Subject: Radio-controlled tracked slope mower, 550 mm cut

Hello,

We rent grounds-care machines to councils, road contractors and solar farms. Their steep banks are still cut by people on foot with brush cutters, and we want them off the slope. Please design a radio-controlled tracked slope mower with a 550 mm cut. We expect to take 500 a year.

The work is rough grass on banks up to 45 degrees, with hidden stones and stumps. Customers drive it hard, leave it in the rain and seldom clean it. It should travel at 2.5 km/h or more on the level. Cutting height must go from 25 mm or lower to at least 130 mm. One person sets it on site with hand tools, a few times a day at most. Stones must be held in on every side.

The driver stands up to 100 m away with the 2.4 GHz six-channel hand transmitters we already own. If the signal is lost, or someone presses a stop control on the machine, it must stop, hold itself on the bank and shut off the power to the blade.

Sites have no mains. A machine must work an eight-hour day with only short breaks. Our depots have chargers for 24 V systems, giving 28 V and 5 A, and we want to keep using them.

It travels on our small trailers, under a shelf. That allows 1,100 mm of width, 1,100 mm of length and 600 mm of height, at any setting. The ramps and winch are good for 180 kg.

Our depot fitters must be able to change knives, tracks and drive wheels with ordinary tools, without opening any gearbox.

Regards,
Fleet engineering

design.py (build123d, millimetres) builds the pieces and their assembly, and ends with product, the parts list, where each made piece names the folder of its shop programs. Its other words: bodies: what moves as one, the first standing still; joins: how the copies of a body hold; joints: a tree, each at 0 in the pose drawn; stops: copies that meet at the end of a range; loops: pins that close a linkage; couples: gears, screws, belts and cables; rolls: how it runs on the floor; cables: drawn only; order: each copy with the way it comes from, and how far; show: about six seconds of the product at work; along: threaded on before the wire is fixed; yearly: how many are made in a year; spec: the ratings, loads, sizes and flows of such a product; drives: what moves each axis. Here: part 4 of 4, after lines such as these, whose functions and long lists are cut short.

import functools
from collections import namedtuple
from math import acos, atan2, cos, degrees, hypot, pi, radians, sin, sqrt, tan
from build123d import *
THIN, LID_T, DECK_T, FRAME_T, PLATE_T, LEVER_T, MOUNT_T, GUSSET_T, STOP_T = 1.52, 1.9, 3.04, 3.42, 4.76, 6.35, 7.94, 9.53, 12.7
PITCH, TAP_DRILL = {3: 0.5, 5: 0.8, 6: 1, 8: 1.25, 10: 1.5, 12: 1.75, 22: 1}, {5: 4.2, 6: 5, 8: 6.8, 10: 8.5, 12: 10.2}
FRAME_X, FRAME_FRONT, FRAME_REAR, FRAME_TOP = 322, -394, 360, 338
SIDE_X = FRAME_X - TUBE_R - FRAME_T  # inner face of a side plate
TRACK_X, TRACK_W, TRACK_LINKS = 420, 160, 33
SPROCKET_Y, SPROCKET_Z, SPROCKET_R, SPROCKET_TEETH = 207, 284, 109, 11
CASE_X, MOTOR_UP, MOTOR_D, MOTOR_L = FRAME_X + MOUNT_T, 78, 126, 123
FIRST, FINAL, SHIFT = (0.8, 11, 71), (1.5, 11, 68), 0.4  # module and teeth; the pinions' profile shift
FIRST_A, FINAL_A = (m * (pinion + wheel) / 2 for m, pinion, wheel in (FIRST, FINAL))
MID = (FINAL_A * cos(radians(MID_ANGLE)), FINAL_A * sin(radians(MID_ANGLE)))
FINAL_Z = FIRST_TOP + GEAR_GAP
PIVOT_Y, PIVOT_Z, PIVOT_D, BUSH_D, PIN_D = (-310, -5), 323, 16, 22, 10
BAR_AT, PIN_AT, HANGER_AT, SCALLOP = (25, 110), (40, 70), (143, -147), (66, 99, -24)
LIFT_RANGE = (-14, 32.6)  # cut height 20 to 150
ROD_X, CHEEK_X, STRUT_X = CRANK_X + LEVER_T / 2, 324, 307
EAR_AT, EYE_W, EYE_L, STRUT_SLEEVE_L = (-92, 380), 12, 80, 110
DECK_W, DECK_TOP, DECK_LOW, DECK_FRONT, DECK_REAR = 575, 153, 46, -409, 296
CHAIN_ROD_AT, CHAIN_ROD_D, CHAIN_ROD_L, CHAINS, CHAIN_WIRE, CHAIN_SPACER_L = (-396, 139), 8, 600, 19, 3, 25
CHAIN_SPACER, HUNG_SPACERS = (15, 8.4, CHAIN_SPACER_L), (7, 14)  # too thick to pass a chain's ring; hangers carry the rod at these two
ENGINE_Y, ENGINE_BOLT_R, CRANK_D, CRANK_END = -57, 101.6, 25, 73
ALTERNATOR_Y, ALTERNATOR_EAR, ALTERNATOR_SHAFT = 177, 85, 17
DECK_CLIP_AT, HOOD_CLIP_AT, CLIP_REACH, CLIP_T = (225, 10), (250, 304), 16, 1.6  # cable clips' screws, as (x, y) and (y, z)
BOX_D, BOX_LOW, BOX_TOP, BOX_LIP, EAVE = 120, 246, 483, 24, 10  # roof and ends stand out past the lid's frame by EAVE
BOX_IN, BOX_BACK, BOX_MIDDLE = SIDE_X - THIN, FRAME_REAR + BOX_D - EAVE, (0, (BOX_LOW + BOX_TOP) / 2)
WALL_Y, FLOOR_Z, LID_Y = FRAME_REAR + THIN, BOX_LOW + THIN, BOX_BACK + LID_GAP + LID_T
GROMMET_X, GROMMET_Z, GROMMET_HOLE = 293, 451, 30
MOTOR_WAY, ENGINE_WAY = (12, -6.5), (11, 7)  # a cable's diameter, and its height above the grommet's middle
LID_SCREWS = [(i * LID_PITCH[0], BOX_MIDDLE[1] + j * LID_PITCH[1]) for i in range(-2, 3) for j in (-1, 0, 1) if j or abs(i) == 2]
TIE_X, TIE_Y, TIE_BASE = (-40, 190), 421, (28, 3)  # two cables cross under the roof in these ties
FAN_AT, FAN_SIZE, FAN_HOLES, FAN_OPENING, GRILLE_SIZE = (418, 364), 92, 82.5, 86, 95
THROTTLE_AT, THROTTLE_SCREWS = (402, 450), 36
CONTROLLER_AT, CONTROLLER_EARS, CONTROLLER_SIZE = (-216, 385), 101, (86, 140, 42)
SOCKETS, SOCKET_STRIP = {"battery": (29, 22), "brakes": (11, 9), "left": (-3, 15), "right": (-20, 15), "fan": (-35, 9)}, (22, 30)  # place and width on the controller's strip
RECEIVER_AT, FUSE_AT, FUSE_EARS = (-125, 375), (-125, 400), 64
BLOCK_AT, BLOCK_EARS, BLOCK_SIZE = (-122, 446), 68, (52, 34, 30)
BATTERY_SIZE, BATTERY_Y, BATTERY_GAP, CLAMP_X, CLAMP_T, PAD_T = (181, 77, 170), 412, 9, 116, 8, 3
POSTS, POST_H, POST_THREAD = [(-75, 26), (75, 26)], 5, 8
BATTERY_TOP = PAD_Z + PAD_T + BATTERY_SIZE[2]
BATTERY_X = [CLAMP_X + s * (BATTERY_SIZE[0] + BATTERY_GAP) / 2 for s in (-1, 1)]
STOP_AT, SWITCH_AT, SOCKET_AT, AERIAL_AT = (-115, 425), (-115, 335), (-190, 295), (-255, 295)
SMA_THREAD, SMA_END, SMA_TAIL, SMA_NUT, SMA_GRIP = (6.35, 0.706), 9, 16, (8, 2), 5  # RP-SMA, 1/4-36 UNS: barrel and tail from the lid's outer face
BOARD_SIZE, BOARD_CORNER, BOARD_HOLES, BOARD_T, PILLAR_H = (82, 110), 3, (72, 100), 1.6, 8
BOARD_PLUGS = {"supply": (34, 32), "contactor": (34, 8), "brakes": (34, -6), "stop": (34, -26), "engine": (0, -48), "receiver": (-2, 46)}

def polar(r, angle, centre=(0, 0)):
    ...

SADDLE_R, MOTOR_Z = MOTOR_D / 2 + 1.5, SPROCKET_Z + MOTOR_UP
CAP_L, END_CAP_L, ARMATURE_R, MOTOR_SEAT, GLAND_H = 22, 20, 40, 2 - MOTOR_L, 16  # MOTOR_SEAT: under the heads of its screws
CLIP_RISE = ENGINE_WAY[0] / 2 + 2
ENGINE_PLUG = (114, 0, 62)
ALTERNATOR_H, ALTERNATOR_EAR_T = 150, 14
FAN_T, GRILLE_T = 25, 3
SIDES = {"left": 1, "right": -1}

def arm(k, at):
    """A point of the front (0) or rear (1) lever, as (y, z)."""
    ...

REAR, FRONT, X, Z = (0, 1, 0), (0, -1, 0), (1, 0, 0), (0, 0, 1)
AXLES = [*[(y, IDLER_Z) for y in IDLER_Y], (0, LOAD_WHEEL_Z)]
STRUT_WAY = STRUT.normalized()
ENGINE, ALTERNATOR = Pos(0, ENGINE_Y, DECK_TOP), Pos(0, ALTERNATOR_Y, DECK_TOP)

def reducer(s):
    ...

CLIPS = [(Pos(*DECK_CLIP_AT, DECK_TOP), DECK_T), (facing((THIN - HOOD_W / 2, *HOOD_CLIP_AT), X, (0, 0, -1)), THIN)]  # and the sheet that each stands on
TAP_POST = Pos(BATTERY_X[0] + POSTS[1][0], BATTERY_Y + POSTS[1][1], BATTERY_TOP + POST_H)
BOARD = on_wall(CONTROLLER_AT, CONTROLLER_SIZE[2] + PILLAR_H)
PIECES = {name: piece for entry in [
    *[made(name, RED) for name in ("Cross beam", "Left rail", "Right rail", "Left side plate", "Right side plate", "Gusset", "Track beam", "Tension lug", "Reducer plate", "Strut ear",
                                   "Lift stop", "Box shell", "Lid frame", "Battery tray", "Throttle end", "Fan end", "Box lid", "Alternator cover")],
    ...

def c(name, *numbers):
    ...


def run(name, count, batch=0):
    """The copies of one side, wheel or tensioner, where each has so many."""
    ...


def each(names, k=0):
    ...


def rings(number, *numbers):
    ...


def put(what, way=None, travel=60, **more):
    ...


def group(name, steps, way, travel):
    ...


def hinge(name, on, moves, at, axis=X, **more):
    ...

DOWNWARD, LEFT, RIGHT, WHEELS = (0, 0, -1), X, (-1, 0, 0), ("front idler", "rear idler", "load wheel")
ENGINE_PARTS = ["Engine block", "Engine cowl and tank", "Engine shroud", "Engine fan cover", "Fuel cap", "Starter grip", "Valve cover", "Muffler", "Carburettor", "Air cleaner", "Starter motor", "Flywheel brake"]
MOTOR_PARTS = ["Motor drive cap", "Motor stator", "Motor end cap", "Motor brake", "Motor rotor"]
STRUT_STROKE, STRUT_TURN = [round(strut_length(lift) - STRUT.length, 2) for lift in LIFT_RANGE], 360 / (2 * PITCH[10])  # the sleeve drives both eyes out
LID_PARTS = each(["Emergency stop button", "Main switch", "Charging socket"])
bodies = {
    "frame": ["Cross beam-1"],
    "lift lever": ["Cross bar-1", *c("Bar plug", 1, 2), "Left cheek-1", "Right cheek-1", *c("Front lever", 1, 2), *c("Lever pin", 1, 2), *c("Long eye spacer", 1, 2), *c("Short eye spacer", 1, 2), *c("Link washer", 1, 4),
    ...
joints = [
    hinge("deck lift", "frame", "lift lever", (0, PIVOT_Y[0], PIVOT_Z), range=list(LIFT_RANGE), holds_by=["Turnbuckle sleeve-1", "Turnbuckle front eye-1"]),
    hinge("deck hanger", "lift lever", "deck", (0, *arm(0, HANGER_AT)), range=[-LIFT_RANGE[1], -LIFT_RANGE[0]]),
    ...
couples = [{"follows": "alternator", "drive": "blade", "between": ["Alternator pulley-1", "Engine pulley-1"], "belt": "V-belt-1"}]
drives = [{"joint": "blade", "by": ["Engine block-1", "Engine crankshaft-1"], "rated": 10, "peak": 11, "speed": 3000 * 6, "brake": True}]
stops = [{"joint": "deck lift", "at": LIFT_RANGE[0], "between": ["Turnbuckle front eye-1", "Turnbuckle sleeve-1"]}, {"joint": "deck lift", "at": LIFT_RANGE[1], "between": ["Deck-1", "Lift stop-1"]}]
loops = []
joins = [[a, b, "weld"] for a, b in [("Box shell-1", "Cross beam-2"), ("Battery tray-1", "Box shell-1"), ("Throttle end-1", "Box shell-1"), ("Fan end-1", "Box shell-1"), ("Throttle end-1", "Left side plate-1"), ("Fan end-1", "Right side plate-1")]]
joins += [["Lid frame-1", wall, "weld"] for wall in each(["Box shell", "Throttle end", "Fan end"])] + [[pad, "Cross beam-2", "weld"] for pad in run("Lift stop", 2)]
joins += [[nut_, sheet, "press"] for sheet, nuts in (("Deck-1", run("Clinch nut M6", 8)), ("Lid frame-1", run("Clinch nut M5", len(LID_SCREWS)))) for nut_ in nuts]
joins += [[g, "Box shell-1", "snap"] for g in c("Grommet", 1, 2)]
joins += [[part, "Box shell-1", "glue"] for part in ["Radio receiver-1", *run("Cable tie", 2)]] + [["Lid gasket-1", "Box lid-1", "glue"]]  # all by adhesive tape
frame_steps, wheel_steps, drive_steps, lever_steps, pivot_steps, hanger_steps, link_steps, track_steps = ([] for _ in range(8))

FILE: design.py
for k, (side, s) in enumerate(SIDES.items()):
    n, outside, inside = k + 1, (s, 0, 0), (-s, 0, 0)
    rail, side_plate, cheek, beam = f"{side.title()} rail-1", f"{side.title()} side plate-1", f"{side.title()} cheek-1", f"Track beam-{n}"
    case, cover, output, pinion = each(["Reducer case", "Reducer cover", "Output shaft", "Pinion shaft"], k)

    # Frame
    on_rail = [*each(["Reducer plate", "Front bush", "Rear bush"], k), *run("Strut ear", 2, k), *run("Gusset", 2, k), side_plate, *c("Cross beam", 1, 2)]
    joins += [[part, rail, "weld"] for part in on_rail] + [[part, side_plate, "weld"] for part in [beam, f"Reducer plate-{n}", *run("Gusset", 2, k)]] + [[lug, beam, "weld"] for lug in run("Tension lug", 4, k)]
    frame_steps += [put(each(["Front bush", "Rear bush"], k), outside), put(run("Strut ear", 2, k), Z), put(side_plate, DOWNWARD), put(run("Gusset", 2, k), outside, 90), put(f"Reducer plate-{n}", outside),
                    *group(f"{side} track beam", [put(beam), put(c("Tension lug", 4 * k + 1, 4 * k + 3), outside), put(c("Tension lug", 4 * k + 2, 4 * k + 4), inside)], DOWNWARD, 60)]

    # Idlers and load wheel
    for w, (name, (y, z)) in enumerate(zip(WHEELS, AXLES)):
        j, name = 3 * k + w, f"{side} {name}"
        rim, axle = f"Idler-{2 * k + w + 1}" if w < 2 else f"Load wheel-{n}", f"Wheel axle-{j + 1}"
        bodies[name] = [rim, *run("Bearing 6204 2RS outer ring", 2, j)]
        joints.append(hinge(name, "frame", name, (s * TRACK_X, y, z)))
        # The track turns the load wheel too, which only rolls on it and so is left without a couple
        couples += [{"follows": name, "drive": f"{side} track", "between": [rim, f"Sprocket-{n}"], "belt": f"Track-{n}"}] if w < 2 else []
        joins += [[ring, rim, "press"] for ring in run("Bearing 6204 2RS outer ring", 2, j)]
        wheel_steps += group(name, [put(rim), put(rings(6204, 2 * j + 1), outside), put(axle, inside), put(rings(6204, 2 * j + 2), inside), put(f"Wheel spacer-{2 * j + 1}", outside),
                                    put(f"Wheel spacer-{2 * j + 2}", inside)], DOWNWARD, 160)
        for wall, way in enumerate((outside, inside)):
            t = 4 * k + 2 * w + wall if w < 2 else 8 + 2 * k + wall
            if w < 2:
                toward, away = (REAR, FRONT) if w == 0 else (FRONT, REAR)
                wheel_steps += group(f"tensioner {t + 1}", [put(f"Tension yoke-{t + 1}"), put(f"Tension rod-{t + 1}", toward, 20), put(f"Yoke nut-{t + 1}", toward, 130),
                                                             put(f"Tension nut-{t + 1}", toward)], away, 60)
                wheel_steps.append(put(f"Tension nut-{t + 9}", toward, 40))
            wheel_steps += [put(f"Axle washer-{t + 1}", way, 20), put(f"Axle screw, thread lock-{t + 1}", way, 40)]

    # Motor, reducer and sprocket
    mid_rings, on_output = (2 * k + 1, 2 * k + 2), each(["Final gear", "Bearing 6205 2RS inner ring", "Bearing 6004 2RS inner ring"], k)
    bodies[f"{side} sprocket"] = [*on_output, *each(["Output shaft", "Gear key", "Sprocket", "Sprocket key", "Clamp washer", "Sprocket screw, thread lock"], k)]
    bodies[f"{side} pinion shaft"] = [pinion, f"First gear-{n}", *c("Bearing 6001 2RS inner ring", *mid_rings)]
    bodies[f"{side} motor rotor"] = [f"Motor rotor-{n}"]
    for name, part, at in ((f"{side} track", "sprocket", (0, 0)), (f"{side} pinion shaft", "pinion shaft", MID), (f"{side} motor", "motor rotor", (0, MOTOR_UP))):
        joints.append(hinge(name, "frame", f"{side} {part}", (reducer(s) * Pos(*at, FINAL_Z)).position))
    couples += [{"follows": f"{side} pinion shaft", "drive": f"{side} track", "ratio": -FINAL[2] / FINAL[1], "between": [pinion, f"Final gear-{n}"]},
                {"follows": f"{side} motor", "drive": f"{side} pinion shaft", "ratio": -FIRST[2] / FIRST[1], "between": [f"Motor rotor-{n}", f"First gear-{n}"]}]
    drives.append({"joint": f"{side} track", "by": [f"Motor stator-{n}", f"Motor rotor-{n}"], "rated": 72, "peak": 140, "speed": 450, "brake": True})
    joins += [[part, seat, "press"] for seat, parts in ((output, on_output), (pinion, [f"First gear-{n}", *c("Bearing 6001 2RS inner ring", *mid_rings)]), (cover, [f"Shaft seal-{n}"]),
                                                        (case, run("Dowel", 4, k))) for part in parts]
    # Each bearing is pressed on by its inner ring; the two shafts are then meshed on the bench and slid into the case together
    gear_steps = [*group(f"{side} pinion", [put(pinion), put(f"First gear-{n}", inside), put(rings(6001, mid_rings[0]), inside), put(rings(6001, mid_rings[1]), outside)], None, 0),
                  *group(f"{side} output", [put(output), put(rings(6205, n), inside, 70), put(f"Gear key-{n}", (0, s, 0), 20), put(f"Final gear-{n}", inside), put(rings(6004, n), inside)],
                         (0, -s * MID[0] / FINAL_A, -MID[1] / FINAL_A), 40)]
    drive_steps += group(f"{side} gearmotor", [
        put(case), put(run("Dowel", 2, 2 * k), outside), put(run("Dowel", 2, 2 * k + 1), inside), *group(f"{side} gears", gear_steps, outside, 40), put(f"Case gasket-{n}", outside, 110),
        put(cover, outside, 110), put(run("Cover screw", 3, k), outside), put(f"Shaft seal-{n}", outside, 70), put(each(["Filler plug", "Breather"], k), outside), put(f"Sprocket key-{n}", (0, s, 0), 20),
        *group(f"{side} motor", [put(each(MOTOR_PARTS, k) + run("Motor tie screw", 2, k)), put(f"Motor O-ring-{n}", outside, 30)], inside, 40),
        put(run("Motor screw, thread lock", 2, k), inside, 135)], outside, 250)
    drive_steps += [put(run("Reducer screw", 4, k), outside), *[put(part, outside) for part in each(["Sprocket", "Clamp washer", "Sprocket screw, thread lock"], k)]]
    track_steps.append(put(f"Track-{n}", in_place="wound"))  # an endless band, levered over the wheels while the idlers are slid in, then tensioned

    # Deck lift
    crank, tie_rod = f"{side} crank", f"{side} tie rod"
    bodies[crank] = [f"Rear crank-{n}"]
    bodies[tie_rod] = [f"Tie rod-{n}", *run("Clevis", 2, k), *run("Clevis nut", 2, k), f"Link pin-{2 * k + 2}", f"Clevis washer-{n}", f"Link washer-{3 * k + 3}", f"Link split pin-{3 * k + 3}"]
    bodies[f"{side} rear eye"], bodies[f"{side} front eye"] = [f"Turnbuckle rear eye-{n}"], [f"Turnbuckle front eye-{n}"]
    bodies[f"{side} turnbuckle"] = each(["Turnbuckle sleeve", "Turnbuckle lock nut"], k)
    ear = (s * STRUT_X, *EAR_AT)
    joints += [hinge(crank, "frame", crank, (s * ROD_X, PIVOT_Y[1], PIVOT_Z), range=list(LIFT_RANGE)),
               hinge(tie_rod, "lift lever", tie_rod, (s * ROD_X, *arm(0, PIN_AT)), range=[-LIFT_RANGE[1], -LIFT_RANGE[0]]),
               hinge(f"{side} rear eye", "frame", f"{side} rear eye", ear, range=[-4, 8]),
               hinge(f"{side} turnbuckle", f"{side} rear eye", f"{side} turnbuckle", ear, STRUT_WAY, type="screw", pitch=PITCH[10], range=[STRUT_TURN * mm for mm in STRUT_STROKE]),
               hinge(f"{side} strut length", f"{side} rear eye", f"{side} front eye", ear, STRUT_WAY, type="slide", range=STRUT_STROKE)]
    couples.append({"follows": f"{side} turnbuckle", "drive": f"{side} strut length", "ratio": STRUT_TURN, "between": [f"Turnbuckle sleeve-{n}", f"Turnbuckle front eye-{n}"], "unit": True})
    loops += [{"between": [tie_rod, crank], "at": [s * ROD_X, *arm(1, PIN_AT)], "axis": X}, {"between": ["deck", crank], "at": [s * ROD_X, *arm(1, HANGER_AT)], "axis": X},
              {"between": [f"{side} front eye", "lift lever"], "at": [s * STRUT_X, *arm(0, PIN_AT)], "axis": X}]
    joins += [[a, b, "weld"] for a, b in [(f"Front lever-{n}", "Cross bar-1"), (cheek, "Cross bar-1"), (cheek, f"Front lever-{n}"), (f"Front deck lug-{n}", "Deck-1"), (f"Rear deck lug-{n}", "Deck-1"),
                                          (f"Rod hanger-{n}", "Deck-1"), *zip(each(["Hanger boss, thread lock", "Hanger nut, thread lock"], k), each(["Front lever", "Rear deck lug"], k))]]
    pins = [f"Front pivot pin-{n}", f"Rear pivot pin-{n}", f"Lever pin-{n}", *run("Link pin", 2, k)]
    # Each split pin is pushed through its hole and has a leg bent over
    joins += [[split, pin, "linked"] for split, pin in zip(run("Pivot split pin", 2, k) + run("Link split pin", 3, k), pins)]
    lever_steps += [put(f"Front lever-{n}", outside), put(cheek, outside), put(f"Hanger boss, thread lock-{n}", inside, 20)]
    joins.append([f"Bar plug-{n}", "Cross bar-1", "press"])
    pivot_steps += [put(f"Rear crank-{n}", inside), put(pins[:2], outside, 82), put(run("Pivot washer", 2, k), inside, 20), put(run("Pivot split pin", 2, k), in_place="opened"), put(f"Bar plug-{n}", outside, 20)]
    hanger_steps.append(put(run("Hanger bolt", 2, k), inside, 28))
    link_steps += [*group(tie_rod, [put(f"Tie rod-{n}"), put(f"Clevis nut-{2 * k + 1}", FRONT), put(f"Clevis-{2 * k + 1}", FRONT), put(f"Clevis nut-{2 * k + 2}", REAR), put(f"Clevis-{2 * k + 2}", REAR)], Z, 18),
                   *group(f"{side} strut", [put(f"Turnbuckle rear eye-{n}"), put(f"Turnbuckle lock nut-{n}", STRUT_WAY), put(f"Turnbuckle sleeve-{n}", STRUT_WAY),
                                            put(f"Turnbuckle front eye-{n}", STRUT_WAY)], Z, 18), put(each(["Long eye spacer", "Short eye spacer"], k), REAR, 25), put(f"Clevis washer-{n}", outside), put(pins[2:], outside, 80),
                   *[put(washer, path=[[-s * 11, 0, 0], [0, 0, up]]) for washer, up in zip(run("Link washer", 3, k), (-30, 30, 30))], put(run("Link split pin", 3, k), in_place="opened")]

deck_steps = [
    put("Deck-1"), put(run("Clinch nut M6", 4), Z), put(run("Clinch nut M6", 4, 1), DOWNWARD), put(c("Front deck lug", 1, 2) + c("Rear deck lug", 1, 2), Z), put(c("Rod hanger", 1, 2), DOWNWARD, 120),
    *[put(f"Hanger nut, thread lock-{k + 1}", (s, 0, 0), 20) for k, s in enumerate(SIDES.values())], put("Cable clip-1", Z), put("Clip screw-1", DOWNWARD), put("Clip nut-1", Z),
    put("Rear flap-1", REAR), put("Flap strip-1", REAR), put(run("Flap screw", 5), REAR), put(run("Flap nut", 5), path=[[0, -15, 0], [0, 0, -70]]),
    put(c("Chain spacer", *HUNG_SPACERS), path=[[20, 0, 0], [0, 30, 0], [0, 0, -120]]), put(run("Guard chain", CHAINS), DOWNWARD, 120),
    put([f"Chain spacer-{k}" for k in range(1, CHAINS + 2) if k not in HUNG_SPACERS], path=[[0, 30, 0], [0, 0, -120]]), put("Chain rod-1", X, CHAIN_ROD_L),
    *[put(f"{name}-{k + 1}", (s, 0, 0), 20) for k, s in enumerate(SIDES.values()) for name in ("Washer M8", "Lock nut M8")],
    put(each([*ENGINE_PARTS, "Engine crankshaft"]), Z, 100), put(c("Washer M8", 5, 6, 7), DOWNWARD), put(run("Engine screw, thread lock", 3), DOWNWARD),
    put(each(["Alternator", "Alternator rotor"]), Z), put(run("Alternator bolt", 2), DOWNWARD), put(c("Washer M8", 8, 9), Z, 20), put(c("Lock nut M8", 5, 6), Z, 20),
    put(each(["Crank key", "Alternator key"]), X, 15), put(each(["Engine pulley", "Alternator pulley"]), DOWNWARD, 80), put("End washer-1", DOWNWARD), put("End screw, thread lock-1", DOWNWARD),
    put("V-belt-1", in_place="wound"),  # endless, laid over the pulleys while the alternator is slid forward, then tensioned from above
    put("Belt guard-1", DOWNWARD, 110), put(run("Guard screw, thread lock", 4), DOWNWARD, 15),
    *group("alternator cover", [put("Alternator cover-1"), put("Cable clip-2", LEFT), put("Clip screw-2", RIGHT), put("Clip nut-2", LEFT)], REAR, 200), put(run("Guard screw, thread lock", 4, 1), Z, 15),
    *group("cutter", [put("Blade bar-1"), put(c("Knife", 1, 2), DOWNWARD), put(c("Knife bolt", 1, 2), DOWNWARD), put(c("Knife washer", 1, 2), Z), put(c("Knife nut", 1, 2), Z), put("Blade adapter-1", Z),
                      put(c("Washer M8", 10, 11), DOWNWARD), put(c("Blade bar screw, thread lock", 1, 2), DOWNWARD)], DOWNWARD, 80),
    put("Clamp washer-3", DOWNWARD), put("Blade screw, thread lock-1", DOWNWARD),
]
box_steps = [
    put(c("Grommet", 1, 2), FRONT, 15), put(run("Cable tie", 2), path=[[0, 0, -30], [0, 80, 0]]),
    put("Fan-1", path=[[30, 0, 0], [0, 120, 0]]), put("Fan gasket-1", RIGHT), put(each(["Fan grille", "Filter mat"]), RIGHT), put(run("Fan screw", 4), RIGHT), put(run("Fan nut", 4), LEFT, 15),
    put(each(["Throttle housing", "Throttle lever"]), LEFT), put(c("Throttle screw, thread lock", 1, 2), RIGHT, 20),
    *group("controller", [put("Track controller-1"), put("Relay board-1", REAR), put(run("Board screw, thread lock", 4), REAR)], REAR, 130),
    {"put": ["Contactor-1"], "path": [[0, 10, 0], [0, 0, -20], [0, 120, 0]]}, put("Radio receiver-1", REAR, 130), put(each(["Fuse holder", "Fuse block"]), path=[[0, 0, 30], [0, 110, 0]]),
    put(run("Unit screw", 4), FRONT, 15), put(run("Unit screw", 4, 1), DOWNWARD, 15), put(run("Unit nut", 4), REAR, 15), put(run("Unit nut", 4, 1), path=[[0, 0, 30], [0, 110, 0]]),
]
battery_steps = [
    *[put(part, path=[[0, 0, 24], [-15, 0, 0], [0, 130, 0]]) for part in ("Battery pad-1", "Battery-2")],
    {"group": "tapped battery", "steps": [put("Battery-1"), put("Post fuse-1", Z), put("Post screw-1", Z)]}, put("@tapped battery", path=[[0, 0, 24], [0, 130, 0]]),
    {"put": ["Battery clamp-1"], "path": [[0, 0, 16], [0, 100, 0]]}, put("Clamp rod-1", DOWNWARD, 210),
    put("Washer M8-3", Z, 25), put("Lock nut M8-3", path=[[0, 0, 18], [0, 100, 0]]), put("Washer M8-4", DOWNWARD, 25), put("Lock nut M8-4", DOWNWARD, 25),
    *group("lid", [put("Box lid-1"), put("Lid gasket-1", FRONT), put(run("Lid spacer", len(LID_SCREWS)), FRONT), put(LID_PARTS, REAR), put(run("Panel nut", 3), FRONT),
                   put("Aerial socket-1", FRONT), put("Aerial nut-1", REAR), put("Aerial-1", REAR)], REAR, 60),
    put(run("Lid screw, thread lock", len(LID_SCREWS)), REAR),
]
# Frame with box, lift lever and deck are each welded and powder coated before anything is screwed to them; the coating is no step here
order = [
    put("Cross beam-1"), put("Left rail-1", LEFT), put("Right rail-1", RIGHT), put("Cross beam-2", REAR),
    *group("box", [put("Box shell-1"), put("Battery tray-1", LEFT, 400), put("Throttle end-1", LEFT), put("Fan end-1", RIGHT),
                   *group("lid frame", [put("Lid frame-1"), put(run("Clinch nut M5", len(LID_SCREWS)), FRONT)], REAR, 30)], REAR, 60), put(run("Lift stop", 2), DOWNWARD), *frame_steps,
    *box_steps, *wheel_steps, *drive_steps, *track_steps, *group("lift lever", [put("Cross bar-1"), *lever_steps], Z, 300), *pivot_steps,
    *group("deck", deck_steps, DOWNWARD, 450), *hanger_steps, *link_steps, *battery_steps,
]

# Supply: two 12 V 24 Ah batteries in series give 24 V, through a 100 A fuse and the contactor to the track controller (16 mm2).
#   The fuse block's 24 V feed hangs on the main fuse, ahead of the contactor, and its minus bar on the controller's minus; each of its ways has both leads:
#   50 A for the alternator (28 V, 35 A, 6 mm2); 7.5 A for the socket (28 V, 5 A charger); 5 A for the key switch and relay board (24 V, 3 A, 0.75 mm2).
#   Its 12 V feed comes from the lower battery through a 50 A fuse on the post (6 mm2): 40 A for the starter (6 mm2); 5 A for its solenoid, through relay K1 (0.75 mm2).
#   The relay board is live from the key switch, and makes 5 V for its microcontroller and the receiver (50 mA). The controller feeds the fan 24 V.
# Each track motor (32 A rated, 60 A peak) and its brake (24 V 0.6 A) hang on one channel of the controller by one cable of 2 x 6 and 2 x 0.75 mm2.
#   The brakes' plus and the controller's enable come from the relay board, never from the controller's bus, which the motors feed on the way downhill.
# The receiver's coaxial lead ends in the socket in the lid, which carries the aerial outside.
# The receiver gives run and start to the relay board, and travel and steering to the controller by a lead without a plus core.
# Key on: the receiver wakes; with its run signal the board pulls in K2 and the contactor, feeds the brakes of tracks and flywheel and enables the controller.
# The stop button's two contacts, in series, open the feed of contactor, relays, brakes and enable: the drives stop, the brakes fall in, and K2 earths the ignition.
#   Loss of the radio signal does the same, and leaves the receiver alive. No two of the board's plugs are alike.
UPWARD, STRIP_Y, STRIP_Z = Z, WALL_Y + SOCKET_STRIP[1], CONTROLLER_AT[1] - (CONTROLLER_SIZE[1] + SOCKET_STRIP[0]) / 2
POLES = [(x + dx, BATTERY_Y + dy, BATTERY_TOP + POST_H) for x in BATTERY_X for dx, dy in POSTS]  # plus, minus, plus, minus
FUSE_TOP, RED_WIRE = FLOOR_Z + 26, "red plastic"


def cable(d, *points, finish="black rubber"):
    return {"d": d, "finish": finish, "through": [[p[2] if len(p) > 2 else "frame", list(p[0]), list(p[1])] for p in points]}


def on_board(plug, way=FRONT):
    return ((BOARD * Pos(*BOARD_PLUGS[plug], BOARD_T)).position, way)


def on_strip(socket, way=REAR, up=0):
    return ((CONTROLLER_AT[0] + SOCKETS[socket][0], STRIP_Y, STRIP_Z + up), way)


def on_block(k, side, way=UPWARD):
    """Way k of the fuse block, on its feed (-1) or load (1) side."""
    return ((BLOCK_AT[0] + 10 * (k - 2), BLOCK_AT[1] + 10 * side, FLOOR_Z + BLOCK_SIZE[2]), way)


def in_ties(lane):
    return [((x, TIE_Y + lane * MOTOR_WAY[0] / 2, BOX_TOP - THIN - TIE_BASE[1] - MOTOR_WAY[0] / 2), LEFT) for x in TIE_X]


def in_clip(k):
    return [((CLIPS[k][0] * Pos(-CLIP_REACH, 0, CLIP_RISE)).position + Vector(0, y, 0), FRONT, "deck") for y in (8, -8)]


def behind_lid(at, depth, dx=0):
    return ((at[0] + dx, LID_Y - depth, at[1]), FRONT)


def through_grommet(s, way):
    return [((s * GROMMET_X, FRAME_REAR + y, GROMMET_Z + way[1]), FRONT) for y in (8, -8)]


def to_motor(s):
    gland = (s * (CASE_X - MOTOR_L + END_CAP_L / 2), *polar(MOTOR_D / 2 + GLAND_H, 45, (SPROCKET_Y, MOTOR_Z)))
    return [*through_grommet(s, MOTOR_WAY), ((s * 256, 306, 446), (-s, -0.55, -0.1)), (gland, (0, -1, -1))]


cables = [
    # Main circuit
    cable(7, (POLES[1], (1, 0, 0.3)), ((CLAMP_X, BATTERY_Y + 26, BATTERY_TOP + 9), LEFT), (POLES[2], (1, 0, -0.3)), finish=RED_WIRE),
    cable(7, (POLES[0], (-1, 0, 0.3)), ((-86, 426, 402), DOWNWARD), ((-86, 412, 325), (-0.3, -0.3, -1)), ((-108, 400, FUSE_TOP), DOWNWARD), finish=RED_WIRE),

    cable(7, ((-142, 392, FUSE_TOP), UPWARD), ((-140, 392, 400), UPWARD), ((-138, 412, 448), (0, 1, 0.4)), ((-114, 440, 456), LEFT), ((-90, WALL_Y + 46, 456), FRONT), finish=RED_WIRE),
    cable(7, ((-96, 396, 420), DOWNWARD), ((-112, 402, 345), (-0.5, 0.3, -1)), ((-160, 424, 310), RIGHT), on_strip("battery", FRONT, 4), finish=RED_WIRE),
    cable(7, (POLES[3], (-0.8, 1, 0.3)), ((230, 460, 438), RIGHT), ((-45, 460, 438), RIGHT), ((-82, 458, 395), DOWNWARD), ((-118, 448, 355), (-1, -0.2, -0.5)),
          ((-168, 436, 306), (-0.7, -0.6, -0.4)), on_strip("battery", FRONT, -4)),
    # Track motors
    cable(MOTOR_WAY[0], on_strip("left"), ((-219, 452, 358), UPWARD), ((-218, 452, 418), UPWARD), ((-165, 424, 471), (1, -0.3, 0)), *in_ties(-1), ((252, 412, 462), (1, -0.3, -0.3)), *to_motor(1)),
    cable(MOTOR_WAY[0], on_strip("right"), ((-252, 450, 352), (-0.3, 0, 1)), ((-270, 446, 402), (-0.3, -0.3, 1)), *to_motor(-1)),
    # Feeds of the fuse block
    cable(5, ((-132, 402, FUSE_TOP), UPWARD), ((-137, 419, 292), REAR), on_block(0, -1, DOWNWARD), finish=RED_WIRE),
    cable(5, on_strip("battery", REAR, -4), ((-182, 426, 284), (0.3, 0.6, -0.7)), ((BLOCK_AT[0] - BLOCK_SIZE[0] / 2, BLOCK_AT[1], 270), LEFT)),
    cable(5, ((TAP_POST * Pos(-46, 0, 1)).position, (-1, 0, 0.3)), ((-10, 446, 442), RIGHT), ((-50, 450, 444), RIGHT), ((-78, 445, 400), DOWNWARD), ((-80, 436, 330), DOWNWARD), on_block(3, -1, DOWNWARD), finish=RED_WIRE),
    # To the deck; each hangs in a bight that outlasts the lift's stroke, and a clip takes its pull
    cable(ENGINE_WAY[0], on_block(0, 1), ((-170, 459, 350), (-1, 0, 1)), ((-255, 457, 425), (-1, -0.2, 1)), *through_grommet(-1, ENGINE_WAY), ((-252, 318, 468), (1, -0.3, -0.1)),
          ((-178, 326, 400), (0.6, 0, -1)), *in_clip(1), ((-95, 185, 345), (1, -0.2, 0.3), "deck"), ((-30, ALTERNATOR_Y + 25, DECK_TOP + ALTERNATOR_H + 10), DOWNWARD, "deck")),
    cable(ENGINE_WAY[0], on_block(3, 1), ((-98, 455, 370), UPWARD), ((-92, 446, 430), (0.2, -0.2, 1)), *in_ties(1), ((250, 424, 469), (1, -0.3, -0.1)), *through_grommet(1, ENGINE_WAY),
          ((250, 305, 466), (-1, -1, -0.1)), ((222, 190, 438), (0.1, -1, -0.3)), ((232, 95, 410), (0, -0.5, -1)), ((225, 70, 200), (-0.2, -0.3, -1), "deck"), *in_clip(0),
          ((172, -50, 198), (-1, -0.5, 0.7), "deck"), ((ENGINE * Pos(ENGINE_PLUG)).position, RIGHT, "deck")),
    cable(5, ((SIDE_X + 14, THROTTLE_AT[0] - 8, THROTTLE_AT[1] - 40), DOWNWARD), ((322, 355, 362), (-0.5, -1, -0.3)), ((260, 310, 345), (-1, -0.5, -0.4)), ((198, 250, 280), (-0.2, -1, -0.5)),
          ((192, 80, 195), FRONT, "deck"), ((150, -70, 262), (-0.3, -1, 0.2), "deck"), ((128, ENGINE_Y - 178, DECK_TOP + 112), FRONT, "deck")),
    # The solenoid's feed; the board's solenoid, ignition and flywheel brake cores run on in the engine cable's sheath, but are drawn only as far as the fuse block
    cable(6, on_board("engine", REAR), ((-196, 438, 420), (1, 0.1, -1)), ((-140, 444, 345), (0.6, 0.2, -1)), on_block(4, 1, DOWNWARD)),
    # Leads of the lid, with loops so that it comes off far enough to unplug them
    cable(5, behind_lid(STOP_AT, 40), ((-122, 412, 400), DOWNWARD), ((-124, 412, 345), (-0.3, 0, -1)), ((-154, 420, 342), (-0.3, 0.4, 1)), ((-160, 440, 395), (-0.5, 0.3, 1)), on_board("stop")),
    cable(5, behind_lid(SWITCH_AT, 40, -4), ((-120, 402, 365), UPWARD), ((-128, 402, 430), (-0.5, 0, 1)), ((-156, 410, 430), (-0.2, 0.5, -1)), ((-166, 440, 365), (-0.6, 0.2, -1)), on_board("supply")),
    cable(5, behind_lid(SWITCH_AT, 40, 4), ((-105, 410, 360), UPWARD), ((-103, 425, 396), REAR), ((-98, 442, 365), DOWNWARD), ((-104, 454, 315), (-0.3, 0, -1)), on_block(2, 1, DOWNWARD)),
    cable(5, behind_lid(SOCKET_AT, 24), ((-196, 430, 320), UPWARD), ((-192, 452, 350), (0.5, 1, 0)), ((-150, 462, 322), (1, 0, -0.6)), on_block(1, 1, DOWNWARD)),
    cable(2, behind_lid(AERIAL_AT, SMA_TAIL), ((-240, 430, 280), (1, -0.4, 0)), ((-165, 408, 284), (1, -0.5, 0.5)), ((RECEIVER_AT[0], WALL_Y + 8, RECEIVER_AT[1] - 15), UPWARD)),
    # Contactor coil, brakes' feed and enable, receiver and fan
    cable(4, ((-111, 400, 440), RIGHT), ((-150, 405, 420), (-0.5, 0.3, -1)), ((-166, 438, 384), (-0.8, 0.4, -0.6)), on_board("contactor")),
    cable(4, on_board("brakes", REAR), ((-196, 442, 365), (-0.3, 0, -1)), ((-205, 428, 312), (0, -0.8, -0.6)), on_strip("brakes", FRONT)),
    cable(3, ((RECEIVER_AT[0] - 5, WALL_Y + 15, RECEIVER_AT[1]), REAR), ((-160, 428, 362), (-1, 1, -0.3)), ((-200, 440, 345), RIGHT), on_board("receiver")),
    cable(3, ((RECEIVER_AT[0] - 24, WALL_Y + 8, RECEIVER_AT[1] - 10), RIGHT), ((CONTROLLER_AT[0] + CONTROLLER_SIZE[0] / 2, WALL_Y + 12, 360), RIGHT)),
    cable(3, ((FAN_T - BOX_IN, FAN_AT[0] - 42, FAN_AT[1] - 28), LEFT), ((-274, 390, 322), (0, 1, -0.6)), ((-262, 410, 306), LEFT), on_strip("fan", FRONT)),
]

product = {
    "name": "Remote tracked slope mower",
    "yearly": 500,
    "pieces": PIECES, "bodies": bodies, "joins": joins, "joints": joints, "stops": stops, "loops": loops, "couples": couples, "drives": drives,
    # The sprockets are raised, and drive the ground through the tracks
    "rolls": {"along": FRONT, "wheels": [[f"{side} track", f"Sprocket-{k + 1}"] for k, side in enumerate(SIDES)]},
    "cables": cables,
    "order": order,
    "show": [{"move": {"deck lift": 30}, "seconds": 1.2}, {"move": {"deck lift": -10, "throttle": 25}, "seconds": 1.2},
             {"move": {"roll": 500, "blade": 3600}, "seconds": 3, "steady": True}, {"move": {"deck lift": 0, "throttle": 0}, "seconds": 0.8}],
    # As drawn it weighs 162 kg, with its centre of mass at y 94 and z 229; the 45 degree bank asks 64 N m of each sprocket, before rolling drag.
    # At rest it tips over at 58 degrees or more sideways. Backward it tips at 54 as drawn, at 53 with a 90 mm cut and at 50 with the deck fully raised, and jolts take from that:
    # the steepest banks are mown across, and it turns downhill on them.
    "spec": {"grams": 140000, "size": [None, None, None], "volts": 24, "use": "outdoor, vehicle", "rpm": 3000,
             "loads": [{"joint": drive["joint"], "newton_metres": drive["peak"]} for drive in drives]},
}
